Hello,

We supply grounds-care machines to dealers, who sell and hire them to contractors and councils. Steep road banks and dams are still cut there with hand-held trimmers, and too many people slip. We need a radio-controlled tracked mulching mower that the operator steers from firm ground up to 200 m away. We expect to take 300 a year.

It should cut 800 mm wide, with the cutting height set from the radio anywhere between 40 and 180 mm. It will work along banks of up to 40 degrees for hours, and must also climb straight up them for a minute at a time. On the level we want at least 4 km/h. Our customers carry petrol, and the engine must not starve when the machine stands across a slope.

The machine travels on our hire trailers, so it may be no more than 1,600 mm long, 1,300 mm wide and 800 mm high over everything, and no heavier than 400 kg. It should also draw a small trailer with a 35 mm ball coupling, in short pulls of up to 2,000 N.

Expect rain, dust, wet clippings, hidden stones and stumps. Driving into a stump at full push must not bend the cutting gear, and stones must not fly out at blade height. If the radio drops out or someone presses a stop button, the engine must stop and the machine must hold its place on the bank.

We can pay about 9,000 euros for each complete machine, ex works. How you make it, and who supplies the parts, is up to you.

Kind regards

The designer's answer:

**What the bank asks**

I budget 335 kg, or 3,286 N. With rolling resistance taken as a tenth of the load, a 40 degree climb needs 3,286 × (0.643 + 0.077) = 2,364 N. Against a stump I assume that the tracks slip at a grip of 0.82, which is 2,700 N.

**Decisions**

1. **The cutter hangs between the tracks.** A deck ahead of them would make 830 + 1,298 = 2,128 mm, against 1,600 allowed. Between the tracks, the 822 mm deck leaves 8 mm to each one. The price is that the tracks roll down grass outside the cut.

2. **The engine stands on the deck and turns the cutter directly.** An engine on the frame would need a belt that follows 170 mm of deck travel. The lift now carries the engine and generator too, 99 kg in all. I govern the 15.4 kW engine to 2,300 rpm, which gives 241 rad/s × 0.4 m = 96 m/s at the tips; 3,600 rpm would give 151 m/s. Two hardened 42CrMo4 blades swing on flanged bushes, so they can fold back from a stone. Each pulls about 0.35 kg × 0.32 m × 241² = 6.5 kN.

3. **The tracks are electric.** A hydrostatic drive needs pumps, cooler, hoses and radio-operated valves. Here a belt-driven 28 V, 2,500 W generator charges two 12 V batteries, and bought worm gearmotors drive the sprockets. Each 1,200 W motor gives 3.8 N m × 25 × 0.78 = 74 N m rated, and 160 N m at peak current. The 40 degree climb asks 2,364 N × 0.107 m / 2 = 126 N m a side.

4. **A bearing outside each sprocket.** Overhung 208 mm from the gearbox face, the track's 3,000 N tension, 1,500 N in each run, would bend the 25 mm shaft end at about 407 MPa, reversed at every turn. With a flanged bearing 34 mm beyond the sprocket, the bending falls to about 35 MPa, at the circlip's groove. Torsion at the gearbox keyway is 88 MPa, taken on a 21 mm core. The shaft is C45; the 15 mm sprocket is 450 HB wear plate.

5. **Four road rollers a side, the middle two on a bogie.** Rigid rollers would leave the track carried by a few of them on rough ground. The bogie swings 10 degrees each way and lifts a roller by 24.5 mm. If the machine rears, two rear rollers carry everything: 1,643 N each. The track bends up by 42 degrees there, so its tension adds 2 × 1,500 × sin 21° = 1,080 N. That makes at most 1,360 N a bearing, against about 6.6 kN static rating for a 6204.

6. **A screw tensions the track.** The idler's fork slides in a square tube, pushed by an M16 screw with a lock nut. It draws back 50 mm to lay the track on.

7. **One actuator a side lifts the deck.** Four separate actuators would have to be kept in step; I need two. A channel joins the front and rear cranks into a parallelogram, and hangers carry the deck. Crank arms of 190 and 112 mm turn 100 mm of stroke into 170 mm of lift. The load is 971 N × 1.7 / 2 = 825 N each, against 2,500 N rated. Even alone, one actuator would see only 1,651 N.

8. **Two rods take the stump.** Hangers can't hold the deck fore and aft, so two 29.9 mm rods of hardened and tempered 42CrMo4 slide in acetal guides on the frame. With the deck at its lowest and the stump in the middle, 1,350 N × 237 mm bends each rod at about 122 MPa. In line with one rod it makes 244 MPa. Down a 40 degree bank the weight adds 3,286 × 0.643 = 2,113 N to the 2 × 160 / 0.107 = 2,991 N that the motors can push once spikes grip: about 230 MPa in the middle, and 460 MPa in line with one rod, against the 750 MPa yield. Rods of 19.9 mm would see 1,560 MPa there. The springs round the rods are 35 mm inside, and the frame's holes 38 mm. Skirts and aprons make a closed steel ring, 8 mm or more outside the tips and 5 mm or more below the blades. The cutter bolt's head still hangs 3 mm below the aprons, so they must be made deeper.

9. **The fuel stays at the outlet.** Two baffles with check valves make a central sump. Across a slope the upper cell drains into it, and the lower valve keeps the fuel in.

10. **Every stop ends in springs.** An open stop contact, or lost radio, drops the main contactor. The spring brakes then hold 8 N m × 25 = 200 N m a side, where 40 degrees asks 113. The ignition is earthed and the fuel solenoid shuts.

**How 300 a year are made**

- Laser-cut and folded steel: track beams, deck, control box, tank and guard. A 15,000 euro press tool would add 50 euros to each machine of the first year. Bends have an inside radius of one sheet thickness, apart from the blade's wider one.
- Sawn S235 tube: frame, slides and pedestals, welded with the plates. Each beam is an angle with its inner wall welded in, since our brake can't close so deep a channel.
- Turned C45: wheels, axles, hubs and pulleys. Bearing seats are N7.
- Turned bronze for the bushes of the lift channels and bogies; die-cut rubber for flaps and motor seals.
- Bought: engine, generator, gearmotors, tracks, actuators, bearings, batteries, drivers, radio receiver, switches, lamps and tow ball.

**Cables and hoses**

- 35 mm² leads run from the battery through a 250 A fuse, isolator and contactor; 16 mm² leads go on to the drivers.
- The track motors' cables stay inside the box. Engine leads hang in a loop that the deck takes up as it goes down.
- The aerial stands in the beacon's plastic foot, above the steel lid.

**Order of assembly**

1. Weld and coat the chassis, deck, box and tank.
2. Fit gearmotors, shafts, sprockets and outer plates. Tighten each flanged bearing last, so that it takes its place from the shaft.
3. Fit rollers, bogies and idlers.
4. Build the deck with engine, generator and cutter, and bring it in from below.
5. Fit cranks, channels, actuators, hangers and rod springs.
6. Fit box, tank, electrics, lid, bumper and tow ball.
7. Lay the tracks on with the idlers drawn back, then tension them.

For service the lid lifts off on slack leads, and a gearmotor drops out with the box in place.

**Check against the brief**

- Cut 800 mm: met, 2 × (255 + 145). Height 40 to 180 mm: met, 30 to 200.
- Speed 4 km/h: met. 3,000 rpm / 25 × 0.67 m gives 4.8 km/h at 24 V.
- Size: met, 1,395 × 1,154 × 720 mm over hitch, axle ends and fuel key, against 1,600 × 1,300 × 800. Mass: met on the 335 kg budget, against 400.
- Working along 40 degrees for hours: missed without refuelling, about every 44 minutes at full cutter load. It tips sideways at about 60 degrees. Grip is missed, since standing there needs 0.84 and I assumed 0.82; the tracks need steel spikes, to be tested on wet turf, as is the engine's oil supply at that angle, which its maker must also allow.
- Climbing 40 degrees for a minute: torque met; grip missed at 0.82, motor heat to be tested.
- Tow 2,000 N: met on level ground at the assumed grip, with about 2,370 N before the tracks slip.
- Stump: under a steady push, met for the rods when it is hit in the middle or in line with one of them, even at full push down a 40 degree bank; hits farther to one side, which load one rod more, and the rest of the load path are to be tested. The blow isn't covered: at 4.8 km/h the 236 kg behind the rods bring 0.5 × 236 × 1.34² = 212 J, and the two rods yield at about 8,300 N × 4.5 mm = 37 J. A buffer ahead of the deck, or a lower mowing speed, has to be worked out.
- Stones, mulching, weather, fuel supply across a slope and 200 m of radio: to be tested. The hand transmitter is still to be chosen.
- Stop and hold: brake torque met; grip missed at 0.82, and on spikes a stop while backing down 40 degrees would rear the machine.
- 300 a year: the processes need no large tools; the hours for each machine are still to be worked out.
- 9,000 euros: not costed, which must be done before release. Folded sheet, sawn tube, standard worm drives and two actuators instead of four serve it.

**Weak spots**

- Rated torque holds only about 19 degrees straight uphill for good.
- With the deck up it rears at about 47 degrees, so the drivers ramp at 0.25 m/s². On a 40 degree climb a bump can use up the rest, and the deck takes 17 seconds to come down. So a tilt sensor must bar steep climbs until the deck is down, and stop the machine before it rears, at angles to be worked out. Backing down 40 degrees on spikes, the brakes' 2 × 200 / 0.107 = 3,738 N would pass the 3,286 × 0.766 × 1.072 = 2,698 N at which it rears, so a gentler stop has to be worked out too.
- The tank holds 4.4 litres, about an hour at full cutter load. Across 40 degrees up to 1.2 of them stay in the lower cell, below its valve, which leaves about 44 minutes. Two hours there ask for a tank of 8.8 usable litres or more, and room for it.
- There is no clutch: the starter turns the cutter, which runs down with the engine. An electric clutch with a brake that bites without current must go between them. Pulley and hub fill the crankshaft's 80 mm, so its place has to be worked out.
- The rod springs, of 3 mm wire, rely on shot-peening; I estimate a fatigue safety of 1.6, still to be tested.

**Sliding, rearing and a running cutter**

The model that follows doesn't have the changes against these yet, nor the larger tank, deeper aprons or a buffer for stumps. All of them hold up its release.

design.py (build123d, millimetres) builds the pieces and their assembly, and ends with product, the parts list, where each made piece names the folder of its shop programs. Its other words: bodies: what moves as one, the first standing still; joins: how the copies of a body hold; joints: a tree, each at 0 in the pose drawn; flexible: thin and springy; loops: pins that close a linkage; couples: gears, screws, belts and cables; springs: their two ends; cables: drawn only; order: each copy with the way it comes from, and how far; show: about six seconds of the product at work; set: formed after fitting; bends: pressed aside as the other moves; carries: the load of its use; yearly: how many are made in a year; spec: the ratings, loads, sizes and flows of such a product; drives: what moves each axis; tools: tool points with their payload; unit: two parts of one bought reducer or screw. Part 1 of 5:

FILE: design.py
"""Tracked radio-controlled hybrid slope mower, 800 mm cut. x runs to the rear, y to the right, z up; x = 0 at the bogie pivots. The deck stands at its highest."""
import math
from collections import defaultdict
from contextlib import contextmanager
from functools import cache

from build123d import *


# Stock. Laser blanks too large for the tumbler have their cut edges brushed to R0.3 before they are folded and coated; that round is left out
LIGHT, SHEET, THIN, MID, PLATE, HEAVY, BLOCK = 1.5, 2, 3, 4, 6, 10, 20  # steel thicknesses; sheet is bent on a radius of one thickness
TUBE_W, TUBE_H, TUBE_WALL = 60, 50, 3  # frame tube
CLEAR = {3: 3.4, 4: 4.5, 5: 5.5, 6: 6.6, 8: 9, 10: 11, 12: 13.5, 16: 16.5}  # clearance holes
EDGE = 0.5  # chamfer of turned edges
RUN = 0.1  # play of a plain pivot, taken off the bush

# Standard parts
HEXAGON = {3: (5.5, 2, 2.4, 4), 4: (7, 2.8, 3.2, 5), 5: (8, 3.5, 4.7, 6.2), 6: (10, 4, 5.2, 7), 8: (13, 5.3, 6.8, 9.2),
           10: (16, 6.4, 8.4, 11.4), 12: (18, 7.5, 10.8, 14.4), 16: (24, 10, 14.8, 19.6)}  # across flats, head, nut, lock nut
WASHER = {6: (6.4, 12, 1.6), 8: (8.4, 16, 1.6), 10: (10.5, 20, 2), 16: (17, 30, 3)}  # ISO 7089
BUTTON = {3: (5.7, 1.65, 2), 4: (7.6, 2.2, 2.5), 5: (9.5, 2.75, 3), 6: (10.5, 3.3, 4), 10: (17.5, 5.5, 6)}  # ISO 7380: head, height, key
THIN_NUT_H = 5  # ISO 4035 M10
SEALING_RING = (14, 10.2, 1)  # DIN 7603: outside, bore, thickness
CLINCH_D, CLINCH_H, CLINCH_HOLE = 11, 4, 8.7  # self-clinching nut M6
STANDOFF_D, STANDOFF_L = 4.2, 16  # self-clinching stand-off M3
STUD_D, STUD_L = 5, 12  # self-clinching stud M5
SUNK_HEAD, SUNK_KEY = 26.9, 8  # ISO 10642 M12
CASTLE_HEX, CASTLE_H, CASTLE_D, CASTLE_SLOT = 13, 19, 22, 4.5  # DIN 935 M16
SPLIT_HOLE, SPLIT_D, SPLIT_L, SPLIT_EYE, SPLIT_EYE_H, SPLIT_OPEN = 4, 3.6, 32, 7.1, 8, 60  # split pin ISO 1234 4 x 32
SPLIT_GRIP = 19  # from the eye to the bend, both of which lie in the nut's slots
CIRCLIP_GROOVE, CIRCLIP_SLOT, CIRCLIP_T, CIRCLIP_B, CIRCLIP_LUG = 28.6, 1.6, 1.5, 3.5, 5  # DIN 471 30 x 1.5
WHEEL_BEARING = (20, 47, 14, 28.6)  # 6204: bore, outside, width, inner ring
CARRIER_BEARING = (10, 26, 8, 15.1)  # 6000
SEAT_GRIP = {WHEEL_BEARING: 0.02, CARRIER_BEARING: 0.015}  # bearing seats are N7
LINER_BORE, LINER_D, LINER_L, LINER_FLANGE, LINER_T = 20, 23, 16.5, 30, 1.5  # plastic flanged bush
KEY_8, KEY_QUARTER, KEY_5 = (8, 7, 40), (6.35, 6.35, 50), (5, 5, 20)  # DIN 6885 and square inch keys: width, height, length
KEY_8_SUNK, KEY_8_HUB, KEY_PLAY = 4, 3.3, 0.05  # keyways in hubs are wider by the play

# Track: rubber on steel cores
TRACK_Y, TRACK_W, TRACK_T, CARCASS_T, CORD = 494, 150, 30, 17, 7  # CORD: the pitch line's depth under the running face
LINKS = 42
CROWNS = ((430, -30, 400), (-330, -45, 400))  # the stiff upper run bows up over these circles: x, z, radius
RAILS_W, HORN_GAP, HORN_W, HORN_H = 88, 24, 13, 26
WINDOW_L, WINDOW_W = 36, 20  # openings for the sprocket's teeth

# Wheels
ROLLER_D, ROLLER_W, ROLLER_WAIST_D, ROLLER_WAIST_W, ROLLER_RIM, ROLLER_DISH = 132, 80, 60, 54, 8, 4.3
ROLLER_X, ROLLER_Z = 405, TRACK_T + ROLLER_D / 2
BOGIE_Z, BOGIE_X, BOGIE_SWING = 168, 135, 10
IDLER_X, IDLER_Z, IDLER_D, IDLER_RIM_W, IDLER_HUB_D, IDLER_W, IDLER_DISH = -520, 223, 170, 20, 108, 46, 3
CARRIER_X, CARRIER_Z, CARRIER_D, CARRIER_W, CARRIER_DISH, CARRIER_RING_D = 14, 324, 92, 22, 1.5, 50
WHEEL_BORE, CARRIER_BORE = 28, 16  # between the bearing seats: it keeps the inner spacer in line with the axle
SEAT_SHOULDER, SEAT_RELIEF = 2.5, 0.8  # the shoulder meets the bearing's outer ring only
STACK_PLAY = 0.6  # a wheel with its spacers is this much narrower than its fork, until the nut draws the fork in
SPACER_D, SPACER_BORE = 26.9, 20.5  # 3/4 inch tube
HUB_SPACER = ROLLER_W - 2 * ROLLER_DISH - 2 * WHEEL_BEARING[2]
SHORT_SPACER, SPACER_LEAD = 12, 1
SHIM_D, SHIM_BORE, SHIM_L = 15, 10.2, 3
AXLE_D, AXLE_AF, AXLE_HEAD, AXLE_THREAD, AXLE_END, AXLE_RELIEF_D, AXLE_RELIEF = 19.97, 27, 9, 16, 24, 13, 4

# Track beams and what stands on them
BEAM_W, BEAM_TOP, BEAM_LOW, BEAM_FRONT, BEAM_NOSE, BEAM_WEB_END, BEAM_REAR = 104, 193, 76, -422, -450, 408, 436
NOTCH_X, NOTCH_Z = 200, 134
IDLER_SLOT_W, IDLER_SLOT_X = 56, -370
BEAM_IN, BEAM_OUT = TRACK_Y - BEAM_W / 2, TRACK_Y + BEAM_W / 2
ROCKER_GAP = BEAM_W + 2
LONG_SPACER = (ROCKER_GAP - ROLLER_W) / 2 + ROLLER_DISH  # the rockers float on their bushes until the axles tie them, so these stacks need no play
BOGIE_BUSH = (22, 32, 16.2, PLATE)  # seat, flange, bore, the plate that turns on it
BUSH_FLANGE_T, BUSH_PLAY = 0.8, 0.4
CRUSH_D, CRUSH_WALL = 25, 4  # tube between the beam's walls
HOUSING, HOUSING_FRONT, HOUSING_REAR = 60, -292, -82
SLIDE, SLIDE_TRAVEL, SLIDE_HOLE, SLIDE_HOLE_AT = 50, 50, 8, 78
FORK_REAR, FORK_H, FORK_NOSE, FORK_GAP = -417, 90, 27, IDLER_W - 2 * IDLER_DISH + 2 * SHORT_SPACER + STACK_PLAY
TENSION_L, TENSION_HEAD_X = 200, 56
SLIDE_END = TENSION_HEAD_X - TENSION_L - PLATE
PEDESTAL_L, CHEEK_GAP = 60, CARRIER_W - 2 * CARRIER_DISH + 2 * SHIM_L + STACK_PLAY

# Track drive
DRIVE_X, DRIVE_Z = 533, 258
SPROCKET_R, SPROCKET_TIP_R, SPROCKET_T, TEETH = 100, 114, 15, 10
SPROCKET_HOLE, SPROCKET_HOLES_PCD = 32, 136  # they lighten it and pass mud
HUB_D, HUB_L, HUB_FLANGE_D, HUB_FLANGE_T, HUB_PILOT_D, HUB_PILOT_L, HUB_PCD, HUB_BOLTS = 52, 45, 96, 14, 50, 10, 76, 6
HUB_SCREW_Z = -32
SHAFT_D, SHAFT_END_D, SHAFT_PLAY, SHAFT_TAP = 30, 25, 0.02, 24
GEAR_Y, GEAR_W, GEAR_CENTRES, GEAR_PCD, GEAR_RATIO = 233, 106, 63, 95, 25  # size 63 worm gearbox
MOTOR_D, MOTOR_FOOT, MOTOR_L, BRAKE_L = 100, 85, 175, 48
SHAFT_START, SHAFT_SHOULDER, SHAFT_STOP = GEAR_Y - GEAR_W / 2 + 2, GEAR_Y + GEAR_W / 2, BEAM_OUT - 3
SHAFT_COLLAR_D, SHAFT_COLLAR_L, SHAFT_FILLET = 36, 8, 0.8
HUB_START = TRACK_Y - SPROCKET_T / 2 - HUB_L  # the hub lies between the shaft's collar and a circlip
HUB_END = HUB_START + HUB_L + HUB_PILOT_L
SHAFT_KEYS = (GEAR_Y, HUB_START + KEY_8[2] / 2 + 3)
GEAR_HUB_D, GEAR_PLATE_BORE = 45, 56  # the gearbox's turning hub, and the frame's hole that clears it and its seal
END_WASHER = (38, 11, MID)
SLOT_BOLTS, SLOT_Z, SLOT_L = (363, 421), 149, 14

# Flanged bearing unit UCF206
UNIT_A = 108  # side of the flange
UNIT_W = 80  # hub diameter at the flange
UNIT_E = 83  # bolt spacing
UNIT_HOLE = 12  # bolt hole
UNIT_G = 14  # flange thickness
UNIT_HUB = 31  # height of the housing
UNIT_I = 18  # height of the bearing's middle
UNIT_BORE = 30  # shaft diameter
UNIT_SEAT = 62  # ball seat of the insert
UNIT_B = 38.1  # inner ring's length
UNIT_SHORT = 15.9  # inner ring from the middle to its short end
UNIT_BO = 19  # insert's outer ring width
UNIT_RIM = 39.7  # inner ring's outside
UNIT_GRUB = 6  # two grub screws, 120 degrees apart
UNIT_KEY = 3  # hexagon key for them
UNIT_END = 5  # grub screws from the long end

# Frame
RAIL_Y, RAIL_Z, RAIL_FRONT = 316, 360, -423
RAIL_TOP, RAIL_LOW = RAIL_Z + TUBE_H / 2, RAIL_Z - TUBE_H / 2
RAIL_IN, RAIL_OUT = RAIL_Y - TUBE_W / 2, RAIL_Y + TUBE_W / 2
CORNER = 105  # the frame's front corners are cut off by this
FRONT_X, FRONT_Y = RAIL_FRONT - CORNER, RAIL_Y - CORNER
FRAME_REAR = 598
RAIL_SLEEVE_D, RAIL_SLEEVE_WALL, RAIL_SLEEVE_SINK = 13, 2, 17  # keeps the box's bolts from crushing the rail
PIVOT_TUBE_D, PIVOT_TUBE_WALL, PIVOT_WELD = 30, 4, 2.5  # through the rail, for the cranks' bushes
RAIL_HOLES, RAIL_HOLE_D = (-284, -238), 13  # in the outer wall
LEG_X, LEG_W, LEG_H = -405, 50, 40
LEG_ANGLE = math.degrees(math.atan2(BEAM_IN - RAIL_OUT, RAIL_LOW - BEAM_TOP + 2 * MID))
CROSS_X, CROSS_TOP = 385, 282
GUSSET_X, GUSSET_L, GUSSET_H = (275, 379), 94, 82
ARCH_W, ARCH_TOP_W, ARCH_FOOT_W, ARCH_Z, ARCH_LOW = 720, 376, 470, 312, 203
TONGUE_W, TONGUE_TOP, BALL_X, TONGUE_NOSE = 114, 383, 657, 32
BALL_D, BALL_Z = 35, 54
BUMPER_D, BUMPER_WALL, BUMPER_X, BUMPER_Z, BUMPER_Y, BUMPER_WING, BUMPER_ANGLE, BUMPER_R = 32, 2, -690, 403, 400, 230, 50, 64
ARM_Y, ARM_H, ARM_BOLTS = 195, 30, (-515, -480)
GUARD_W, GUARD_FOOT, GUARD_REAR, GUARD_FRONT, GUARD_LIP = 410, -595, (-613, 487), (-636, 496), 16
LAMP_Y, LAMP_DOWN, LAMP_L, LAMP_H, LAMP_SCREWS = 120, 52, 90, 44, 116

# Deck lift
CRANK_X, CRANK_PITCH = -338, 425
CRANK_UP, CRANK_TIP = (-50, 100), (170, 85)  # the channel's pin and the hanger's pin, from the pivot
CRANK_GAP = 64
CRANK_OUT = CRANK_GAP / 2 + PLATE
LINK_GAP = 2 * CRANK_OUT + 2  # between the hangers, and inside the channel
CHANNEL_PLAY = 1.4  # end play between the flanges of its bushes: its two bends and the crank plates scatter by 1.2 at worst
PIN_BUSH = (16, 21, 10.2, LINK_GAP / 2 - CRANK_OUT + MID + CHANNEL_PLAY / 2 - BUSH_PLAY)
PIN_L, PIN_WELD = PLATE + 1 + MID + BUSH_PLAY, 1.5  # the hanger's pin, and the chamfer for its weld
SLEEVE_D, SLEEVE_BORE = 19.95, 10.5
CHANNEL_H, CHANNEL_LOW, CHANNEL_WEB, CHANNEL_BOSS = 55, 17, 253, 18  # from its pins
HANGER_W, HANGER_DROP, HANGER_LEAN = 30, 155, 19
HANGER_L = math.hypot(HANGER_DROP, HANGER_LEAN)
LIFT = 2 * CRANK_TIP[1]
POST_PIN, ROD_PIN_X, POST_W, EYE_W, EYE_GAP, POST_TOP = (145, 440), -300, 30, 20, 21, 468
CLEVIS_FIT = 10.2  # reamed through both lugs after welding
ROD_PIN = (ROD_PIN_X, RAIL_Z + CRANK_UP[1])
ACTUATOR_L, STROKE = math.dist(POST_PIN, ROD_PIN), 100
ROD_Y, ROD_D, ROD_L, ROD_SHOULDER, ROD_THREAD = 247, 29.9, 374, 349, 16  # lengths from the deck's top
ROD_WASHER = (44, 17, THIN)  # it spans the spring
ROD_PIN_Z = ROD_SHOULDER + ROD_WASHER[2] + CASTLE_HEX + 2.5
FOOT_L, FOOT_W, FOOT_BOLTS = 78, 50, 56
PAD_L, PAD_W, PAD_WAIST, PAD_END = 180, 50, 70, 20  # a socket for each rod under the deck: the rods take the deck's knocks
ROD_SEAT, ROD_SUNK, ROD_BOLT_Z = 30, MID + BLOCK, -MID - BLOCK / 2
SPRING_D, SPRING_WIRE, SPRING_COILS, SPRING_FREE = 41, 3, 19, 290
TAB_L, TAB_W, TAB_NOSE, TAB_HOLE = 105, 80, 30, 38
GUIDE_T, GUIDE_W, GUIDE_BOLTS = 10, 54, 60  # acetal plates on the tabs
GUIDE_SLOT, GUIDE_FLOAT = 30.3, 3  # they hold the rods fore and aft, and leave them free across the machine

# Clevis pins of the actuators, each with an E-clip DIN 6799
CLEVIS_D, CLEVIS_L, CLEVIS_GRIP, CLEVIS_HEAD, CLEVIS_K = 10, 40, 35, 15, 3
CLIP_GROOVE, CLIP_D, CLIP_T, CLIP_MOUTH, CLIP_PLAY = 8, 16, 1, 6.8, 0.05

# Deck and cutter
CUT, CUT_HEIGHT = 800, 200
ENGINE_X, DECK_TOP, SKIRT_LOW = -72, 267, 185
DECK_L, DECK_W, DECK_END_W, DECK_FRONT_CORNER, DECK_REAR_CORNER = 830, 822, 300, -233, 345  # corners from the cutter's axis
APRON_W, APRON_H = 250, DECK_TOP - CUT_HEIGHT + 5  # with the skirts they make a closed steel ring that reaches below the blades
FLAP_W, FLAP_H, FLAP_T, FLAP_R, FLAP_ABOVE, FLAP_DOWN, FLAP_BOLTS = 290, 40, 4, 5, 11, 59, (-105, -35, 35, 105)  # a hem outside each apron
DECK_BORE = 60
SEAT_TOP, SEAT_W, SEAT_FOOT_W, SEAT_FRONT, SEAT_REAR = 320, 260, 374, -140, 335
SEAT_BOLTS = [(x, s * 164) for x in (-110, 100, 305) for s in (-1, 1)]
ENGINE_BOLTS, ENGINE_PILOT = 180, 60
CRANKSHAFT_D, CRANKSHAFT_L, CRANKSHAFT_COLLAR = 25.4, 80, 16  # 1 inch mower shaft with a 7/16-20 UNF end
BELT_W, BELT_H, BELT_PITCH_H = 12.7, 10, 2.8  # section XPA
BIG_GROOVE, SMALL_GROOVE = 38, 34  # angles of the SPA grooves, ISO 4183
PULLEY_BIG, PULLEY_SMALL, PULLEY_W, PULLEY_GROOVE, BELT_CENTRES = 140, 75, 20, 13.8, 245
PULLEY_BOSS, PULLEY_BOSS_D = 14, 40
BELT_Z = SEAT_TOP - CRANKSHAFT_COLLAR - PULLEY_W / 2
GENERATOR_BOLTS, GENERATOR_SHAFT, GENERATOR_SLOT, GENERATOR_FLANGE_T, GENERATOR_WINDOW = 116, 17, 24, 8, 86
BLADE_W, BLADE_PIVOT, WING_L, WING_W, WING_ANGLE, WING_BACK = 60, 255, 70, 24, 30, 16
BLADE_TIP = CUT / 2 - BLADE_PIVOT  # an arc round the pivot, with the wing inside it: however a blade swings, it stays within the cut
EDGE_L, EDGE_ANGLE, EDGE_LAND = 95, 25, 0.4
BLADE_HOLE, BLADE_SEAT, BLADE_FLANGE_D, BLADE_FLANGE_T, BLADE_BORE, BLADE_PLAY = 26, 25, 44, 6, 12.2, 0.6  # each blade swings on the flange of a hardened bush
BAR_LOW = CUT_HEIGHT + MID + BLADE_PLAY
CUTTER_HUB_D, CUTTER_FLANGE_D, CUTTER_FLANGE_T, CUTTER_PCD, CUTTER_PILOT_D, CUTTER_PILOT_L = 50, 104, 14, 80, 40, 9
CUTTER_HUB_L = BELT_Z - PULLEY_W / 2 - BAR_LOW - HEAVY
CUTTER_HUB_SEAT, CUTTER_HUB_HOLE = 48, 23  # depth of the bore for the crankshaft, and the hole below it
CUTTER_WASHER = (54, 11.5, PLATE)

# Control box
BOX_FRONT, BOX_REAR, BOX_W, BOX_TOP, SLOPE_X, SLOPE_Z = 328, 602, 750, 610, 528, 528
BOX_LIP, BOX_FLANGE, LID_LIP, LID_PLAY, LID_HOLE = 50, 34, 18, 1, 7
LID_FRONT = BOX_FRONT - LIGHT - LID_PLAY
FLOOR = RAIL_TOP + LIGHT
BATTERY_Z = FLOOR + LIGHT
GASKET_W, GASKET_T, GASKET_GAP = 9, 4, 2.8  # foam tape under the lid, squeezed by the side walls' edges
LID_W = BOX_W - LIGHT + GASKET_W  # the lid's ends are drip edges, and each wall meets the middle of its tape
MOTOR_SEAL_D, MOTOR_SEAL_GRIP, MOTOR_BAND = 124, 1, 56  # a rubber ring on the floor grips the plain foot of each motor
BOX_BOLTS = (430, 572)
LID_TOP_SCREWS, LID_REAR_SCREWS = [(347, y) for y in (-330, 0, 330)], [(y, 414) for y in (-295, 0, 295)]
FAN_AT, FAN_S, FAN_T, FAN_P, FAN_BORE, GRILLE_T, FILTER_T = (452, 497), 80, 25, 71.5, 76, 5, 2.5
SOCKETS, SOCKET_D, SOCKET_SCREWS = [(393, 577), (453, 577)], 22, 36
GLANDS = {"generator": (25, 258, 440), "engine": (25, 220, 440), "right": (16, 308, 410), "left": (16, -308, 410)}  # thread, y, z
BEACON_AT, BEACON_PCD, STOP_AT = (448, 0), 108, (474, -89)
PANEL_ROW = 55  # down the slope
METER_Y, ROCKER_Y, START_Y, LIGHT_Y, ISOLATOR_Y, FIN_Y = (-156, -92), -28, 25, 88, 185, (145, 223)
METER_D, BUTTON_D, ROCKER_CUT = 28, 22, (28.5, 13)
DATA_PLATE, DATA_PLATE_T, DATA_PLATE_Y = (73, 102), 1, -303
ISOLATOR_D, ISOLATOR_L, ISOLATOR_STUDS = 46, 30, 24  # behind the panel
BATTERY, BATTERY_X, POLE_AT = (77, 181, 167), 384, (27, 76)  # as far forward as the box allows, since their weight lifts the nose on a climb
BOOT_D, BOOT_H, BOOT_L = 20, 16, 22
STRAP_X, CLAMP_Y, CLAMP_W, TRAY_L, TRAY_H = 380, 200, 30, 320, 24
FOAM_L, FOAM_T, FOAM_SQUEEZED = 340, 6, 4  # under the battery strap
STRAP_H = LIGHT + BATTERY[2] + FOAM_SQUEEZED + SHEET
FUSE_STUDS, FUSE_POSTS, FUSE_H = 90, 44, 26  # the fuse holders and the earth bar
STRAP_UNITS = {"Fuse box": -115, "Starter fuse": 0, "Charge fuse": 115}  # y on the strap
DRIVER_AT, DRIVER_STUDS = (520, 112), (126, 76)  # inside the box
FLOOR_UNITS = {"Contactor": (485, 0, 64, 0), "Earth bar": (560, 0, 0, FUSE_STUDS), "Main fuse": (570, 228, 0, FUSE_STUDS), "Equaliser": (570, -226, 0, FUSE_STUDS),
               "Charge regulator": (500, 329, 100, 0), "Starter relay": (385, 335, 0, 56), "Receiver": (372, -252, 0, 60)}  # x, y, and their two studs' distance in x and y
PLUGS = {"supply": (-84, 24), "lid": (-70, 24), "left lift": (-36, 24), "right lift": (-14, 24), "starter": (9, 24), "engine": (21, 24), "lamps": (44, 24),
         "contactor": (60, 24), "fans": (74, 24), "receiver": (16, -30), "drivers": (34, -30)}  # on the board
BOARD_AT, BOARD, BOARD_HOLES = (478, -329), (190, 76, 1.6), [(x, y) for x in (-90, 0, 90) for y in (-33, 33)]

# Fuel tank
TANK_FRONT, TANK_REAR, TANK_LOW, TANK_TOP, TANK_LEFT, TANK_RIGHT = 270, 320, 484, 640, -325, 295
FILLER_Y, FILLER_D, FILLER_BORE, FILLER_H = -290, 42, 34, 28
OUTLET_Y, OUTLET_D, OUTLET_L = (TANK_LEFT + TANK_RIGHT) / 2, 22, 14
SUMP_W, BAFFLE_VENT, VALVE_D, VALVE_L, VALVE_UP = 120, 10, 16, 20, 11  # across a slope the upper cell drains into the sump, and the lower valve keeps it in
STAY_D, STAY_Z = 20, 576  # they hold the tank's upper part to the box
TANK_LEG_LOW, TANK_LEG_TOP, TANK_LEG_FLANGE, TANK_LEG_BOLT_Y = 388, 520, 28, -342
CUSHION = (36, 40, 18)  # foam between tank and shield
COCK_Z, COCK_BODY, COCK_THREAD, BARB_L, HOSE_D, HOSE_CLIP_W = TANK_LOW - OUTLET_L - SEALING_RING[2], 16, 12, 16, 11, 8
CRADLE_Y, CRADLE_W, CRADLE_BOLTS, CRADLE_BOLT_Z, CRADLE_SCREW_Z = 170, 50, 26, 445, 502
SHIELD_FRONT, SHIELD_TOP, SHIELD_LOW, SHIELD_LEFT, SHIELD_RIGHT, SHIELD_LIP = 260, 654, 478, -255, 298, 40
SHIELD_REAR = LID_FRONT - LID_PLAY  # the lid lifts off past it
VENT_Y, VENT_Z, VENT_PITCH, VENT_ANGLE, VENT_L, VENT_W = (-140, 73, 193), 552, 30, 43, 30, 4

ON_FACE = (Align.CENTER, Align.CENTER, Align.MIN)
UNDER_FACE = (Align.CENTER, Align.CENTER, Align.MAX)


# Sketch helpers

def outline(*corners):
    """A face through corners (x, y) or (x, y, radius)."""
    points = [Vector(c[0], c[1]) for c in corners]
    runs = []
    for k, corner in enumerate(corners):
        here, radius = points[k], corner[2] if len(corner) > 2 else 0
        back, on = (points[k - 1] - here).normalized(), (points[(k + 1) % len(points)] - here).normalized()
        half = math.acos(max(-1, min(1, back.dot(on)))) / 2
        reach = radius / math.tan(half)
        runs.append((here + back * reach, here + (back + on).normalized() * (radius / math.sin(half) - radius), here + on * reach) if radius else (here,))
    edges = []
    for run, following in zip(runs, runs[1:] + runs[:1]):
        if len(run) == 3:
            edges.append(Edge.make_three_point_arc(*run))
        if (following[0] - run[-1]).length > 1e-6:
            edges.append(Edge.make_line(run[-1], following[0]))
    face = Face(Wire(edges))
    return face if face.normal_at().Z > 0 else -face


def folded(thickness, *points, radius=None):
    """The section of a folded sheet: one face runs through the points, and the metal lies to their left."""
    radius = radius or thickness
    points = [Vector(*p) for p in points]
    ways = [(b - a).normalized() for a, b in zip(points, points[1:])]
    near, far = [], []
    for point, before, after in zip(points, ways[:1] + ways, ways + ways[-1:]):
        left = Vector(-before.Y - after.Y, before.X + after.X).normalized()
        other = point + left * (thickness / left.dot(Vector(-after.Y, after.X)))
        turn = before.cross(after).Z
        radii = (0, 0) if abs(turn) < 1e-9 else (radius + thickness, radius) if turn > 0 else (radius, radius + thickness)
        near.append((point.X, point.Y, radii[0]))
        far.append((other.X, other.Y, radii[1]))
    return outline(*near, *far[::-1])


def tube_section(width, height, wall):
    """Cold-formed rectangular tube."""
    with BuildSketch() as section:
        RectangleRounded(width, height, 2 * wall)
        RectangleRounded(width - 2 * wall, height - 2 * wall, wall, mode=Mode.SUBTRACT)
    return section.sketch


def around(pcd, count, start=0):
    """Points on a pitch circle."""
    return [(pcd / 2 * math.cos(a), pcd / 2 * math.sin(a)) for k in range(count) for a in [math.radians(start + 360 * k / count)]]


def square(pitch_x, pitch_y=None):
    """The four corners of a bolt pattern."""
    return [(i * pitch_x / 2, j * (pitch_y or pitch_x) / 2) for i in (-1, 1) for j in (-1, 1)]


def hexagon(across, height):
    """A hexagon on z = 0, chamfered at both faces."""
    r, drop = across / math.sqrt(3), across * 0.06
    with BuildPart() as prism:
        with BuildSketch(Plane.XZ):
            add(outline((0, 0), (across / 2 - 0.01, 0), (r + 0.05, drop), (r + 0.05, height - drop), (across / 2 - 0.01, height), (0, height)))
        revolve(axis=Axis.Z)
        with BuildSketch():
            RegularPolygon(r, 6)
        extrude(amount=height, mode=Mode.INTERSECT)
    return prism.part


def slope_plane(down, y):
    """A place on the lid's sloping panel: x runs down the slope, z out of it."""
    way = Vector(BOX_REAR - SLOPE_X, 0, SLOPE_Z - BOX_TOP).normalized()
    return Plane(Vector(SLOPE_X, y, BOX_TOP) + way * down, way, way.cross(Vector(0, 1, 0)))


def guard_face():
    """The direction in which the guard's front falls from its top edge to the bumper, and its length."""
    to_tube = Vector(BUMPER_X - GUARD_FRONT[0], BUMPER_Z - GUARD_FRONT[1])
    radius = BUMPER_D / 2 + SHEET
    return to_tube.normalized().rotate(Axis.Z, -math.degrees(math.asin(radius / to_tube.length))), math.sqrt(to_tube.length ** 2 - radius ** 2) + 2


def lamp_plane(y):
    """A place on the guard's front: x runs across the machine, z out of the sheet."""
    way = guard_face()[0]
    return Plane((GUARD_FRONT[0] + way.X * LAMP_DOWN, y, GUARD_FRONT[1] + way.Y * LAMP_DOWN), (0, 1, 0), (way.Y, 0, -way.X))


# Running gear

def beam_side(top, rear):
    """The beam's side view, with its holes; top and rear: the corners that close it above."""
    with BuildSketch() as side:
        add(outline(*top, (BEAM_NOSE, BEAM_LOW, 22), (-NOTCH_X, BEAM_LOW, 6), (-NOTCH_X, NOTCH_Z, 25), (NOTCH_X, NOTCH_Z, 25), (NOTCH_X, BEAM_LOW, 6), (BEAM_REAR, BEAM_LOW, 10), *rear))
        with Locations((-ROLLER_X, ROLLER_Z), (ROLLER_X, ROLLER_Z)):
            Circle(SPACER_BORE / 2, mode=Mode.SUBTRACT)
        with Locations((0, BOGIE_Z)):
            Circle(CLEAR[16] / 2, mode=Mode.SUBTRACT)
    return side.sketch


def track_beam(s):
    # Top and outer wall. The inner wall is welded in, since the brake can't close so deep a channel
    side, bend = BEAM_W / 2, BEAM_TOP - 2 * MID - 2
    with BuildPart() as beam:
        with BuildSketch(Plane.YZ):
            add(folded(MID, (side, BEAM_LOW), (side, BEAM_TOP), (-side, BEAM_TOP)))
        extrude(amount=-BEAM_NOSE, both=True)
        with BuildSketch(Plane.XZ):
            add(beam_side([(BEAM_FRONT, BEAM_TOP + 1), (BEAM_FRONT, bend)], [(BEAM_REAR, bend, 3), (BEAM_WEB_END, bend), (BEAM_WEB_END, BEAM_TOP + 1)]))
            with Locations(*[(x, SLOT_Z) for x in SLOT_BOLTS]):
                Circle(CLEAR[10] / 2, mode=Mode.SUBTRACT)
        extrude(amount=BEAM_W, both=True, mode=Mode.INTERSECT)
        with BuildSketch(Plane.XY.offset(BEAM_TOP)):  # room for the idler
            with Locations((BEAM_FRONT, 0)):
                RectangleRounded(2 * (IDLER_SLOT_X - BEAM_FRONT), IDLER_SLOT_W, 8)
        extrude(amount=-MID, mode=Mode.SUBTRACT)
        if s < 0:
            mirror(about=Plane.XZ, mode=Mode.REPLACE)
    return beam.part


@cache
def make_left_beam():
    return track_beam(-1)


@cache
def make_right_beam():
    return track_beam(1)


@cache
def make_beam_wall():
    with BuildPart() as wall:
        extrude(beam_side([(BEAM_FRONT, BEAM_TOP - MID)], [(BEAM_REAR, BEAM_TOP - MID, 6)]), amount=MID)
    return wall.part


def wheel_bore(width, dish, dish_d, bearing, bore):
    """Half the section of what is bored out of a wheel: a dish, a bearing seat and its relief on each side."""
    face, seat = width / 2, (bearing[1] - SEAT_GRIP[bearing]) / 2
    floor, relief = face - dish - bearing[2], bearing[1] / 2 - SEAT_SHOULDER
    return [(bore / 2, floor - SEAT_RELIEF), (relief, floor - SEAT_RELIEF), (relief, floor), (seat, floor), (seat, face - dish - EDGE), (seat + EDGE, face - dish),
            (dish_d / 2 - dish, face - dish), (dish_d / 2, face)]


def road_roller_profile():
    r, face = ROLLER_D / 2, ROLLER_W / 2
    return wheel_bore(ROLLER_W, ROLLER_DISH, ROLLER_D - 2 * ROLLER_RIM, WHEEL_BEARING, WHEEL_BORE), [(r - 2, face), (r, face - 2), (r, ROLLER_WAIST_W / 2), (ROLLER_WAIST_D / 2, ROLLER_WAIST_W / 2)]


def idler_profile():
    r, hub, face, rim = IDLER_D / 2, IDLER_HUB_D / 2, IDLER_W / 2, IDLER_RIM_W / 2
    return wheel_bore(IDLER_W, IDLER_DISH, IDLER_HUB_D - 12, WHEEL_BEARING, WHEEL_BORE), [(hub - 1, face), (hub, face - 1), (hub, rim), (r - 2, rim), (r, rim - 2)]


def carrier_profile():
    r, face, ring, step = CARRIER_D / 2, CARRIER_W / 2, CARRIER_D / 2 - 9, CARRIER_DISH / 2
    inside = wheel_bore(CARRIER_W, CARRIER_DISH, CARRIER_RING_D, CARRIER_BEARING, CARRIER_BORE)[:-1]  # its dish falls in two rings
    return inside + [(CARRIER_RING_D / 2 - step, face - step), (ring - step, face - step), (ring, face)], [(r - 2, face), (r, face - 2)]


def wheel(inside, outside):
    """A wheel that is alike on both sides."""
    half = inside + outside
    with BuildPart() as part:
        with BuildSketch(Plane.XZ):
            add(outline(*half, *[(r, -z) for r, z in half[::-1]]))
        revolve(axis=Axis.Z)
    return part.part


@cache
def make_road_roller():
    return wheel(*road_roller_profile())


@cache
def make_idler():
    return wheel(*idler_profile())


@cache
def make_carrier_roller():
    return wheel(*carrier_profile())


def sleeve(d, bore, length, edge=0):
    with BuildPart() as part:
        Cylinder(d / 2, length, align=ON_FACE)
        if edge:
            chamfer(part.edges().filter_by(GeomType.CIRCLE), edge)
        Hole(bore / 2)
    return part.part


def spacer(d, bore, length, lead=SPACER_LEAD):
    """A sleeve whose bore leads the axle in from either end."""
    with BuildPart() as part:
        add(sleeve(d, bore, length))
        chamfer(part.edges().filter_by(GeomType.CIRCLE).group_by(SortBy.RADIUS)[0], lead)
    return part.part


@cache
def make_hub_spacer():
    return spacer(SPACER_D, SPACER_BORE, HUB_SPACER)


@cache
def make_short_spacer():
    return spacer(SPACER_D, SPACER_BORE, SHORT_SPACER)


@cache
def make_long_spacer():
    return spacer(SPACER_D, SPACER_BORE, LONG_SPACER)


@cache
def make_carrier_spacer():
    return spacer(SHIM_D, SHIM_BORE, SHIM_L, EDGE)


@cache
def make_crush_tube():
    return sleeve(CRUSH_D, CRUSH_D - 2 * CRUSH_WALL, BEAM_W - 2 * MID)


FRONT_GRIP, REAR_GRIP, BOGIE_GRIP, IDLER_GRIP = BEAM_W, BEAM_W + PLATE, ROCKER_GAP + 2 * PLATE, FORK_GAP + 2 * PLATE


def axle(grip):
    """A wheel axle from hexagon bar: the head bears on z = 0, the M16 end points up."""
    r, thread, shoulder, end = AXLE_D / 2, AXLE_THREAD / 2, grip - 1, grip + AXLE_END
    with BuildPart() as part:
        with BuildSketch(Plane.XZ):
            add(outline((0, 0), (r, 0), (r, shoulder - EDGE), (r - EDGE, shoulder), (AXLE_RELIEF_D / 2, shoulder), (AXLE_RELIEF_D / 2, shoulder + AXLE_RELIEF),
                        (thread, shoulder + AXLE_RELIEF), (thread, end - 1.5), (thread - 1.5, end), (0, end)))
        revolve(axis=Axis.Z)
        with BuildSketch():
            RegularPolygon(AXLE_AF / 2, 6, major_radius=False)
        extrude(amount=-AXLE_HEAD)
    return part.part


@cache
def make_front_axle():
    return axle(FRONT_GRIP)


@cache
def make_rear_axle():
    return axle(REAR_GRIP)


@cache
def make_bogie_axle():
    return axle(BOGIE_GRIP)


@cache
def make_idler_axle():
    return axle(IDLER_GRIP)


def bush_length(bush):
    return BUSH_FLANGE_T + bush[3] + BUSH_PLAY


def step_bush(bush):
    """A bush that its bolt clamps, a little longer than the plate that turns on it."""
    seat, flange, bore, _ = bush
    with BuildPart() as part:
        Cylinder((seat - RUN) / 2, bush_length(bush), align=ON_FACE)
        chamfer(part.edges().sort_by(Axis.Z)[-1], 0.3)
        Cylinder(flange / 2, BUSH_FLANGE_T, align=ON_FACE)
        Hole(bore / 2)
    return part.part


@cache
def make_bogie_bush():
    return step_bush(BOGIE_BUSH)


@cache
def make_pin_bush():
    return step_bush(PIN_BUSH)


@cache
def make_blade_bush():
    """Its flange lies under the blade, and takes the screw's head flush."""
    flange, seat, top = BLADE_FLANGE_D / 2, BLADE_SEAT / 2, MID + BLADE_PLAY
    with BuildPart() as bush:
        with BuildSketch(Plane.XZ):
            add(outline((0, -BLADE_FLANGE_T), (flange - 2, -BLADE_FLANGE_T), (flange, 2 - BLADE_FLANGE_T), (flange, 0), (seat, 0, EDGE), (seat, top), (0, top)))
        revolve(axis=Axis.Z)
        with Locations(Plane((0, 0, -BLADE_FLANGE_T), z_dir=(0, 0, -1))):
            CounterSinkHole(BLADE_BORE / 2, SUNK_HEAD / 2, counter_sink_angle=90)
    return bush.part


@cache
def make_rocker():
    drop = ROLLER_Z - BOGIE_Z
    arm = [(BOGIE_X + 8, drop - 28, 18), (BOGIE_X + 27, drop + 9, 18)]
    with BuildPart() as rocker:
        with BuildSketch():
            add(outline((0, -32, 130), *arm, (0, 23, 20), *[(-x, z, r) for x, z, r in arm[::-1]]))
        extrude(amount=PLATE)
        Hole(BOGIE_BUSH[0] / 2)
        with Locations((-BOGIE_X, drop), (BOGIE_X, drop)):
            Hole(SPACER_BORE / 2)
    return rocker.part


def tube(width, height, wall, length):
    """Tube along z from 0."""
    with BuildPart() as part:
        extrude(tube_section(width, height, wall), amount=length)
    return part.part


@cache
def make_slide_housing():
    return tube(HOUSING, HOUSING, MID, HOUSING_REAR - HOUSING_FRONT)


@cache
def make_pedestal():
    return tube(HOUSING, HOUSING, MID, PEDESTAL_L)


@cache
def make_slide_tube():
    with BuildPart() as slide:
        add(tube(SLIDE, SLIDE, THIN, SLIDE_END - FORK_REAR - PLATE))
        with Locations(Plane.YZ.shift_origin((0, 0, SLIDE_HOLE_AT))):
            Hole(SLIDE_HOLE / 2)
    return slide.part


@cache
def make_screw_plate():
    with BuildPart() as plate:
        with BuildSketch():
            RectangleRounded(HOUSING, HOUSING, 2 * MID)
        extrude(amount=BLOCK)
        Hole(16 / 2)  # M16 for the tension screw
    return plate.part


@cache
def make_slide_cap():
    with BuildPart() as cap:
        with BuildSketch():
            RectangleRounded(SLIDE - MID, SLIDE - MID, MID)
            with Locations((0, -15)):
                Circle(3, mode=Mode.SUBTRACT)  # vent and drain
        extrude(amount=PLATE)
    return cap.part


@cache
def make_fork_cheek():
    rear = FORK_REAR - IDLER_X
    with BuildPart() as cheek:
        with BuildSketch():
            add(outline((rear, -FORK_NOSE), (rear, FORK_H - FORK_NOSE), (-FORK_NOSE - 3, FORK_NOSE, 12), (-FORK_NOSE - 3, -FORK_NOSE, 24)))
        extrude(amount=PLATE)
        Hole(SPACER_BORE / 2)
    return cheek.part


@cache
def make_fork_back():
    with BuildPart() as back:
        with BuildSketch():
            RectangleRounded(IDLER_GRIP, FORK_H, 2)
        extrude(amount=PLATE)
    return back.part


@cache
def make_carrier_cheek():
    foot = BEAM_TOP + HOUSING - CARRIER_Z
    with BuildPart() as cheek:
        with BuildSketch():
            add(outline((19, foot), (28, foot + 18, 6), (9, 13, 10), (-9, 13, 10), (-28, foot + 18, 6), (-19, foot)))
        extrude(amount=PLATE)
        Hole(SLEEVE_BORE / 2)
    return cheek.part


# Track drive

@cache
def make_sprocket():
    with BuildPart() as sprocket:
        with BuildSketch():
            Circle(SPROCKET_R)
            with PolarLocations(0, TEETH):
                add(outline((SPROCKET_R - 6, -19), (SPROCKET_TIP_R, -7, 5), (SPROCKET_TIP_R, 7, 5), (SPROCKET_R - 6, 19)))
            with PolarLocations(SPROCKET_HOLES_PCD / 2, TEETH):
                Circle(SPROCKET_HOLE / 2, mode=Mode.SUBTRACT)
        extrude(amount=SPROCKET_T)
        Hole(HUB_PILOT_D / 2 + 0.15)
        with Locations(*around(HUB_PCD, HUB_BOLTS)):
            Hole(CLEAR[8] / 2)
    return sprocket.part


@cache
def make_sprocket_hub():
    boss, flange, pilot = HUB_D / 2, HUB_FLANGE_D / 2, HUB_PILOT_D / 2
    with BuildPart() as hub:
        with BuildSketch(Plane.XZ):
            add(outline((SHAFT_D / 2 + 2 * EDGE, -HUB_L), (boss - 1, -HUB_L), (boss, 1 - HUB_L), (boss, -HUB_FLANGE_T), (flange - 1, -HUB_FLANGE_T), (flange, 1 - HUB_FLANGE_T),
                        (flange, 0), (pilot, 0), (pilot, HUB_PILOT_L - 1), (pilot - 1, HUB_PILOT_L), (SHAFT_D / 2, HUB_PILOT_L), (SHAFT_D / 2, 2 * EDGE - HUB_L)))
        revolve(axis=Axis.Z)
        Box(SHAFT_D / 2 + KEY_8_HUB, KEY_8[0] + KEY_PLAY, 3 * HUB_L, align=(Align.MIN, Align.CENTER, Align.CENTER), mode=Mode.SUBTRACT)
        with Locations(*around(HUB_PCD, HUB_BOLTS)):
            Hole(8 / 2)  # M8
        with Locations(Plane.YZ.shift_origin((0, 0, HUB_SCREW_Z))):
            Cylinder(6 / 2, HUB_D, align=ON_FACE, mode=Mode.SUBTRACT)  # M6 set screw on the key
    return hub.part


@cache
def make_drive_shaft():
    small, big, collar = (SHAFT_END_D - SHAFT_PLAY) / 2, (SHAFT_D - SHAFT_PLAY) / 2, SHAFT_COLLAR_D / 2
    shoulder, hub, groove, end = (y - SHAFT_START for y in (SHAFT_SHOULDER, HUB_START, HUB_END, SHAFT_STOP))
    with BuildPart() as shaft:
        with BuildSketch(Plane.XZ):
            add(outline((5, 0), (small - 1, 0), (small, 1), (small, shoulder, SHAFT_FILLET), (big, shoulder),
                        (big, hub - SHAFT_COLLAR_L - collar + big), (collar, hub - SHAFT_COLLAR_L), (collar, hub), (big, hub, SHAFT_FILLET),
                        (big, groove), (CIRCLIP_GROOVE / 2, groove), (CIRCLIP_GROOVE / 2, groove + CIRCLIP_SLOT), (big, groove + CIRCLIP_SLOT), (big, end - 1), (big - 1, end), (0, end),
                        (0, SHAFT_TAP + 8.5), (8.5 / 2, SHAFT_TAP + 6), (8.5 / 2, SHAFT_TAP), (5, SHAFT_TAP)))  # M10 in the inner end
        revolve(axis=Axis.Z)
        for y, d in zip(SHAFT_KEYS, (SHAFT_END_D, SHAFT_D)):
            with BuildSketch(Plane((d / 2 - KEY_8_SUNK, 0, y - SHAFT_START), (0, 0, 1), (1, 0, 0))):
                SlotOverall(KEY_8[2], KEY_8[0])
            extrude(amount=KEY_8[1], mode=Mode.SUBTRACT)
    return shaft.part


@cache
def make_end_washer():
    return sleeve(*END_WASHER)


@cache
def make_outer_plate():
    half = UNIT_A / 2
    with BuildPart() as plate:
        with BuildSketch():
            add(outline((DRIVE_X + half, DRIVE_Z + half, 4), (DRIVE_X - half, DRIVE_Z + half, 4), (DRIVE_X - half, DRIVE_Z - half, 6), (446, 180, 6), (342, 180, 10),
                        (342, BEAM_LOW + 2, 10), (449, BEAM_LOW + 2, 14), (DRIVE_X + half, DRIVE_Z - half - 2, 6)))
            with Locations(*[(x + SLOT_L / 2, SLOT_Z) for x in SLOT_BOLTS]):
                SlotCenterToCenter(SLOT_L, CLEAR[10], mode=Mode.SUBTRACT)
        extrude(amount=PLATE)
        with Locations((DRIVE_X, DRIVE_Z)):
            Hole(13 / 2)
            with Locations(*square(UNIT_E)):
                Hole(UNIT_HOLE / 2)  # the bearing unit floats 2 each way until it is tightened
        with Locations((ROLLER_X, ROLLER_Z)):
            Hole(SPACER_BORE / 2)
    return plate.part


# Frame

MITRE = 22.5


def mitred(length, start, end):
    """Frame tube along x from 0; the ends lean by these angles, forward on the +y side."""
    with BuildPart() as part:
        with BuildSketch(Plane.YZ.offset(-TUBE_W)):
            add(tube_section(TUBE_W, TUBE_H, TUBE_WALL))
        extrude(amount=length + 2 * TUBE_W)
        lean = [TUBE_W * math.tan(math.radians(a)) for a in (start, end)]
        with BuildSketch():
            add(outline((-lean[0], -TUBE_W), (length - lean[1], -TUBE_W), (length + lean[1], TUBE_W), (lean[0], TUBE_W)))
        extrude(amount=TUBE_H, both=True, mode=Mode.INTERSECT)
    return part.part


RAIL_L, CORNER_L = FRAME_REAR - RAIL_FRONT, CORNER * math.sqrt(2)
PIVOTS = (CRANK_X, CRANK_X + CRANK_PITCH)


@cache
def make_rail():
    with BuildPart() as rail:
        add(mitred(RAIL_L, -MITRE, 0))
        with BuildSketch(Plane.XZ):
            with Locations(*[(x - RAIL_FRONT, 0) for x in PIVOTS]):
                Circle(PIVOT_TUBE_D / 2)
        extrude(amount=TUBE_W, both=True, mode=Mode.SUBTRACT)
        with BuildSketch(Plane.XZ):
            with Locations(*[(x - RAIL_FRONT, 0) for x in RAIL_HOLES]):
                Circle(RAIL_HOLE_D / 2)
        extrude(amount=-TUBE_W, mode=Mode.SUBTRACT)
        with Locations(*[Plane((x - RAIL_FRONT, 0, s * TUBE_H / 2), z_dir=(0, 0, s)) for x in BOX_BOLTS for s in (-1, 1)]):
            CounterSinkHole(RAIL_SLEEVE_D / 2, RAIL_SLEEVE_SINK / 2, 2 * TUBE_WALL, 90)  # weld chamfers, filled and dressed flush
    return rail.part


@cache
def make_rail_sleeve():
    return sleeve(RAIL_SLEEVE_D, RAIL_SLEEVE_D - 2 * RAIL_SLEEVE_WALL, TUBE_H)


@cache
def make_pivot_tube():  # its chamfers are filled with weld and dressed flush
    return sleeve(PIVOT_TUBE_D, LINER_D, TUBE_W, PIVOT_WELD)


@cache
def make_corner_tube():
    return mitred(CORNER_L, -MITRE, MITRE)


@cache
def make_front_tube():
    return mitred(2 * FRONT_Y, -MITRE, MITRE)


@cache
def make_rear_tube():
    return tube(TUBE_W, TUBE_H, TUBE_WALL, 2 * RAIL_IN)


@cache
def make_cross_tube():
    return tube(TUBE_W, TUBE_H, TUBE_WALL, 2 * (BEAM_IN - PLATE))


@cache
def make_post():
    return tube(TUBE_W, TUBE_H, TUBE_WALL, RAIL_LOW - CROSS_TOP)


LEG_TOP_Y = RAIL_OUT - LEG_H / 2 / math.cos(math.radians(LEG_ANGLE))
LEG_L = (BEAM_IN - LEG_TOP_Y) / math.sin(math.radians(LEG_ANGLE))


@cache
def make_front_leg():
    """Along x from its top; +y is its upper side."""
    top, foot = LEG_H * math.tan(math.radians(LEG_ANGLE)), LEG_H / math.tan(math.radians(LEG_ANGLE))
    with BuildPart() as leg:
        with BuildSketch(Plane.YZ.offset(-LEG_W)):
            add(tube_section(LEG_H, LEG_W, TUBE_WALL))
        extrude(amount=LEG_L + 3 * LEG_W)
        with BuildSketch():
            add(outline((-top, -LEG_H), (LEG_L + foot, -LEG_H), (LEG_L - foot, LEG_H), (top, LEG_H)))
        extrude(amount=LEG_W, both=True, mode=Mode.INTERSECT)
    return leg.part


@cache
def make_leg_plate():
    with BuildPart() as plate:
        with BuildSketch():
            add(outline((267, 163, 4), (400, 163, 4), (400, 212, 6), (430, 212, 4), (430, 300, 6), (267, 278, 22)))
        extrude(amount=PLATE)
    return plate.part


@cache
def make_gusset():
    with BuildPart() as gusset:
        with BuildSketch():
            add(outline((2 * MID, 0), (GUSSET_L, 0), (GUSSET_L, 5), (5, GUSSET_H), (0, GUSSET_H), (0, 2 * MID)))
        extrude(amount=PLATE)
    return gusset.part


GEAR_BOLTS = around(GEAR_PCD, 4, 45)


@cache
def make_gearbox_plate():
    front, rear, top = CROSS_X + TUBE_H / 2 - DRIVE_X, FRAME_REAR - DRIVE_X, RAIL_LOW - DRIVE_Z
    with BuildPart() as plate:
        with BuildSketch():
            add(outline((front, top), (front, -40, 6), (-55, -60, 20), (rear, -60, 6), (rear, top)))
        extrude(amount=PLATE)
        Hole(GEAR_PLATE_BORE / 2)
        with Locations(*GEAR_BOLTS):
            Hole(CLEAR[8] / 2)
    return plate.part


@cache
def make_rear_plate():
    half = [(ARCH_TOP_W / 2, ARCH_Z, 20), (ARCH_FOOT_W / 2, ARCH_LOW, 4), (ARCH_W / 2, ARCH_LOW, 4), (ARCH_W / 2, RAIL_TOP, 2)]
    with BuildPart() as plate:
        with BuildSketch():
            add(outline(*half, *[(-y, z, r) for y, z, r in half[::-1]]))
        extrude(amount=THIN)
    return plate.part


@cache
def make_hitch_tongue():
    root = FRAME_REAR + THIN - BALL_X
    with BuildPart() as tongue:
        with BuildSketch():
            add(outline((root, -TONGUE_W / 2), (TONGUE_NOSE, -TONGUE_NOSE, 34), (TONGUE_NOSE, TONGUE_NOSE, 34), (root, TONGUE_W / 2)))
        extrude(amount=HEAVY)
        Hole(CLEAR[16] / 2)
    return tongue.part


@cache
def make_hitch_gusset():
    with BuildPart() as gusset:
        with BuildSketch():
            add(outline((0, 0), (0, -52), (5, -52), (36, -5), (36, 0)))
        extrude(amount=PLATE)
    return gusset.part


@cache
def make_guide_tab():
    with BuildPart() as tab:
        with BuildSketch():
            add(outline((-TAB_W / 2, -TAB_NOSE, 12), (TAB_W / 2, -TAB_NOSE, 12), (TAB_W / 2, TAB_L - TAB_NOSE, 3), (-TAB_W / 2, TAB_L - TAB_NOSE, 3)))
        extrude(amount=HEAVY)
        Hole(TAB_HOLE / 2)
        with GridLocations(GUIDE_BOLTS, 0, 2, 1):
            Hole(CLEAR[6] / 2)
    return tab.part

@cache
def make_guide_plate():
    with BuildPart() as plate:
        with BuildSketch():
            RectangleRounded(TAB_W, GUIDE_W, 10)
            SlotCenterToCenter(GUIDE_FLOAT, GUIDE_SLOT, rotation=90, mode=Mode.SUBTRACT)
        extrude(amount=GUIDE_T)
        with GridLocations(GUIDE_BOLTS, 0, 2, 1):
            Hole(CLEAR[6] / 2)
    return plate.part


@cache
def make_actuator_post():
    low, top = RAIL_TOP - POST_PIN[1], POST_TOP - POST_PIN[1]
    with BuildPart() as post:
        with BuildSketch():
            add(outline((-20, low), (POST_W / 2 + 6, low), (POST_W / 2, top), (-POST_W / 2, top), (-POST_W / 2, low + 24)))
        extrude(amount=PLATE)
        Hole(CLEVIS_FIT / 2)
    return post.part


@cache
def make_post_cap():
    with BuildPart() as cap:
        with BuildSketch():
            RectangleRounded(POST_W, 46, 2)
        extrude(amount=MID)
    return cap.part


@cache
def make_bumper_lug():
    front, rear = ARM_BOLTS[0] - 22, ARM_BOLTS[1] + 20
    with BuildPart() as lug:
        with BuildSketch():
            add(outline((front, RAIL_TOP), (rear, RAIL_TOP, 2), (rear, BUMPER_Z + 22, 14), (front, BUMPER_Z + 22, 14)))
        extrude(amount=PLATE)
        with Locations(*[(x, BUMPER_Z) for x in ARM_BOLTS]):
            Hole(CLEAR[10] / 2)
    return lug.part


BUMPER_TIP = (BUMPER_WING * math.sin(math.radians(BUMPER_ANGLE)), BUMPER_Y + BUMPER_WING * math.cos(math.radians(BUMPER_ANGLE)))


@cache
def make_bumper():
    x, y = BUMPER_TIP
    with BuildPart() as bumper:
        with BuildLine() as path:
            FilletPolyline((x, -y), (0, -BUMPER_Y), (0, BUMPER_Y), (x, y), radius=BUMPER_R)
        with BuildSketch(Plane((x, -y, 0), z_dir=(-x, y - BUMPER_Y, 0))):
            Circle(BUMPER_D / 2)
            Circle(BUMPER_D / 2 - BUMPER_WALL, mode=Mode.SUBTRACT)
        sweep(path=path.wire())
    return bumper.part


@cache
def make_bumper_arm():
    rear = ARM_BOLTS[1] + 18 - BUMPER_X
    with BuildPart() as arm:
        with BuildSketch():
            add(outline((11, -ARM_H / 2), (rear, -ARM_H / 2, 8), (rear, ARM_H / 2, 8), (11, ARM_H / 2)))
            Circle(BUMPER_D / 2, mode=Mode.SUBTRACT)
        extrude(amount=HEAVY)
        with Locations(*[(x - BUMPER_X, 0) for x in ARM_BOLTS]):
            Hole(CLEAR[10] / 2)
    return arm.part


@cache
def make_front_guard():
    way, length = guard_face()
    foot = BUMPER_Z + ARM_H / 2 + SHEET
    with BuildPart() as guard:
        with BuildSketch(Plane.XZ):
            add(folded(SHEET, (GUARD_FOOT + GUARD_LIP, foot), (GUARD_FOOT, foot), GUARD_REAR, GUARD_FRONT, (GUARD_FRONT[0] + way.X * length, GUARD_FRONT[1] + way.Y * length)))
        extrude(amount=GUARD_W / 2, both=True)
        with BuildSketch(lamp_plane(-LAMP_Y), lamp_plane(LAMP_Y)):
            SlotOverall(LAMP_L, LAMP_H)
            with GridLocations(LAMP_SCREWS, 0, 2, 1):
                Circle(CLEAR[4] / 2)
        extrude(amount=-SHEET, mode=Mode.SUBTRACT)
    return guard.part


# Deck lift

@cache
def make_crank():
    with BuildPart() as crank:
        with BuildSketch():
            add(outline((-10, -24, 16), (22, -22, 30), (184, 62, 14), (184, 96, 12), (-40, 120, 8), (-76, 108, 14)))
            add(outline((8, 22, 5), (122, 68, 5), (-30, 82, 5)), mode=Mode.SUBTRACT)
        extrude(amount=PLATE)
        Hole(SLEEVE_BORE / 2)
        with Locations(CRANK_UP):
            Hole(10 / 2)  # M10 for the channel's pivot
        with Locations(CRANK_TIP):
            Hole(PIN_BUSH[0] / 2)
    return crank.part


@cache
def make_hanger_pin():  # welded in the crank's tip and dressed flush, since it passes close by the rail
    with BuildPart() as pin:
        Cylinder((PIN_BUSH[0] - RUN) / 2, PIN_L, align=ON_FACE)
        chamfer(pin.edges().sort_by(Axis.Z)[0], PIN_WELD)
        chamfer(pin.edges().sort_by(Axis.Z)[-1], 0.3)
        Hole(10 / 2)  # M10
    return pin.part


@cache
def make_crank_sleeve():
    return sleeve(SLEEVE_D, SLEEVE_BORE, CRANK_GAP, EDGE)


@cache
def make_hanger_sleeve():
    return sleeve(SLEEVE_D, SLEEVE_BORE, LINK_GAP, EDGE)


ROD_LUG_X = ROD_PIN_X - CRANK_X - CRANK_UP[0]


def lift_channel(inner):
    """Its origin is the front pin; inner: the side of y on which the wall toward the engine stands."""
    side, web, notch = LINK_GAP / 2 + MID, CHANNEL_H - 2 * MID, CRANK_TIP[0] - CRANK_UP[0] - 10
    with BuildPart() as channel:
        with BuildSketch(Plane.YZ):
            add(folded(MID, (side, -CHANNEL_LOW), (side, CHANNEL_H), (-side, CHANNEL_H), (-side, -CHANNEL_LOW)))
        extrude(amount=CHANNEL_WEB)
        with BuildSketch(Plane.XZ.offset(side - MID), Plane.XZ.offset(-side)):  # the walls run on beyond the web
            add(outline((0, -CHANNEL_LOW), (CRANK_PITCH, -CHANNEL_LOW), (CRANK_PITCH, CHANNEL_H, 2), (CHANNEL_WEB + MID, CHANNEL_H), (CHANNEL_WEB + MID, web - 2), (0, web - 2)))
            with Locations((0, CHANNEL_BOSS - CHANNEL_LOW), (CRANK_PITCH, CHANNEL_BOSS - CHANNEL_LOW)):
                Circle(CHANNEL_BOSS)
        extrude(amount=MID)
        with BuildSketch(Plane.XZ):
            add(outline((notch - 90, -CHANNEL_LOW), (notch - 90, -40), (notch + 90, -40), (notch + 90, -CHANNEL_LOW), (notch + 56, -CHANNEL_LOW, 25),
                        (notch + 24, 14, 40), (notch - 24, 14, 40), (notch - 56, -CHANNEL_LOW, 25)))
            with Locations((0, 0), (CRANK_PITCH, 0)):
                Circle(PIN_BUSH[0] / 2)
            with Locations((CRANK_PITCH - 55, 3)):
                Circle(13 / 2)
        extrude(amount=side, both=True, mode=Mode.SUBTRACT)
        with BuildSketch(Plane.XZ):  # the rod's pin goes in here
            with Locations((ROD_LUG_X, 0)):
                Circle(12)
        extrude(amount=-inner * side, mode=Mode.SUBTRACT)
        with BuildSketch(Plane.XY.offset(CHANNEL_H)):
            with Locations((158, 0)):
                SlotOverall(86, 26)
        extrude(amount=-MID, mode=Mode.SUBTRACT)
    return channel.part


@cache
def make_left_channel():
    return lift_channel(1)


@cache
def make_right_channel():
    return lift_channel(-1)


@cache
def make_rod_lug():
    with BuildPart() as lug:
        with BuildSketch():
            add(outline((-15, -15, 14), (15, -15, 14), (24, CHANNEL_H - MID), (-34, CHANNEL_H - MID)))
        extrude(amount=PLATE)
        Hole(CLEVIS_FIT / 2)
    return lug.part


@cache
def make_hanger():
    with BuildPart() as hanger:
        with BuildSketch():
            SlotCenterPoint((HANGER_L / 2, 0), (0, 0), HANGER_W)
        extrude(amount=MID)
        Hole(PIN_BUSH[0] / 2)
        with Locations((HANGER_L, 0)):
            Hole(SLEEVE_BORE / 2)
    return hanger.part


LUG_Z = RAIL_Z + CRANK_TIP[1] - HANGER_DROP


@cache
def make_deck_lug():
    foot = DECK_TOP - LUG_Z
    with BuildPart() as lug:
        with BuildSketch():
            add(outline((-32, foot), (32, foot), (22, 22, 18), (-22, 22, 18)))
        extrude(amount=PLATE)
        Hole(LINER_D / 2)
    return lug.part


@cache
def make_guide_rod():
    r, thread = ROD_D / 2, ROD_THREAD / 2
    with BuildPart() as rod:
        with BuildSketch(Plane.XZ):
            add(outline((0, -ROD_SUNK), (r - 1, -ROD_SUNK), (r, 1 - ROD_SUNK), (r, ROD_SHOULDER - 1), (r - 1, ROD_SHOULDER),
                        (AXLE_RELIEF_D / 2, ROD_SHOULDER), (AXLE_RELIEF_D / 2, ROD_SHOULDER + AXLE_RELIEF), (thread, ROD_SHOULDER + AXLE_RELIEF), (thread, ROD_L - 1.5), (thread - 1.5, ROD_L), (0, ROD_L)))
        revolve(axis=Axis.Z)
        with Locations(Plane.XZ.shift_origin((0, 0, ROD_BOLT_Z))):
            Hole(CLEAR[6] / 2)
        with Locations(Plane.XZ.shift_origin((0, 0, ROD_PIN_Z))):
            Hole(SPLIT_HOLE / 2)
    return rod.part


@cache
def make_rod_washer():
    return sleeve(*ROD_WASHER)


def rod_pad_blank():
    half = [(PAD_L / 2, PAD_END / 2, 6), (PAD_WAIST / 2, PAD_W / 2, 10), (-PAD_WAIST / 2, PAD_W / 2, 10), (-PAD_L / 2, PAD_END / 2, 6)]
    with BuildPart() as pad:
        with BuildSketch():
            add(outline(*half, *[(x, -y, r) for x, y, r in half[::-1]]))
        extrude(amount=BLOCK)
    return pad.part


@cache
def make_rod_pad():
    with BuildPart() as pad:
        add(rod_pad_blank())
        Hole(ROD_SEAT / 2)
        with GridLocations(FOOT_BOLTS, 0, 2, 1):
            Hole(8 / 2)  # M8
        with Locations(Plane.XZ.shift_origin((0, 0, BLOCK / 2))):
            Hole(CLEAR[6] / 2)
    return pad.part


@cache
def make_rod_foot():
    with BuildPart() as foot:
        with BuildSketch():
            RectangleRounded(FOOT_L, FOOT_W, 10)
        extrude(amount=PLATE)
        Hole(ROD_SEAT / 2)
        with GridLocations(FOOT_BOLTS, 0, 2, 1):
            Hole(CLEAR[8] / 2)
    return foot.part


SPRING_LOW = RAIL_LOW + GUIDE_T
SPRING_L = DECK_TOP + ROD_SHOULDER - SPRING_LOW


@cache
def make_lift_spring():
    return sleeve(SPRING_D, SPRING_D - 2 * SPRING_WIRE, SPRING_L)
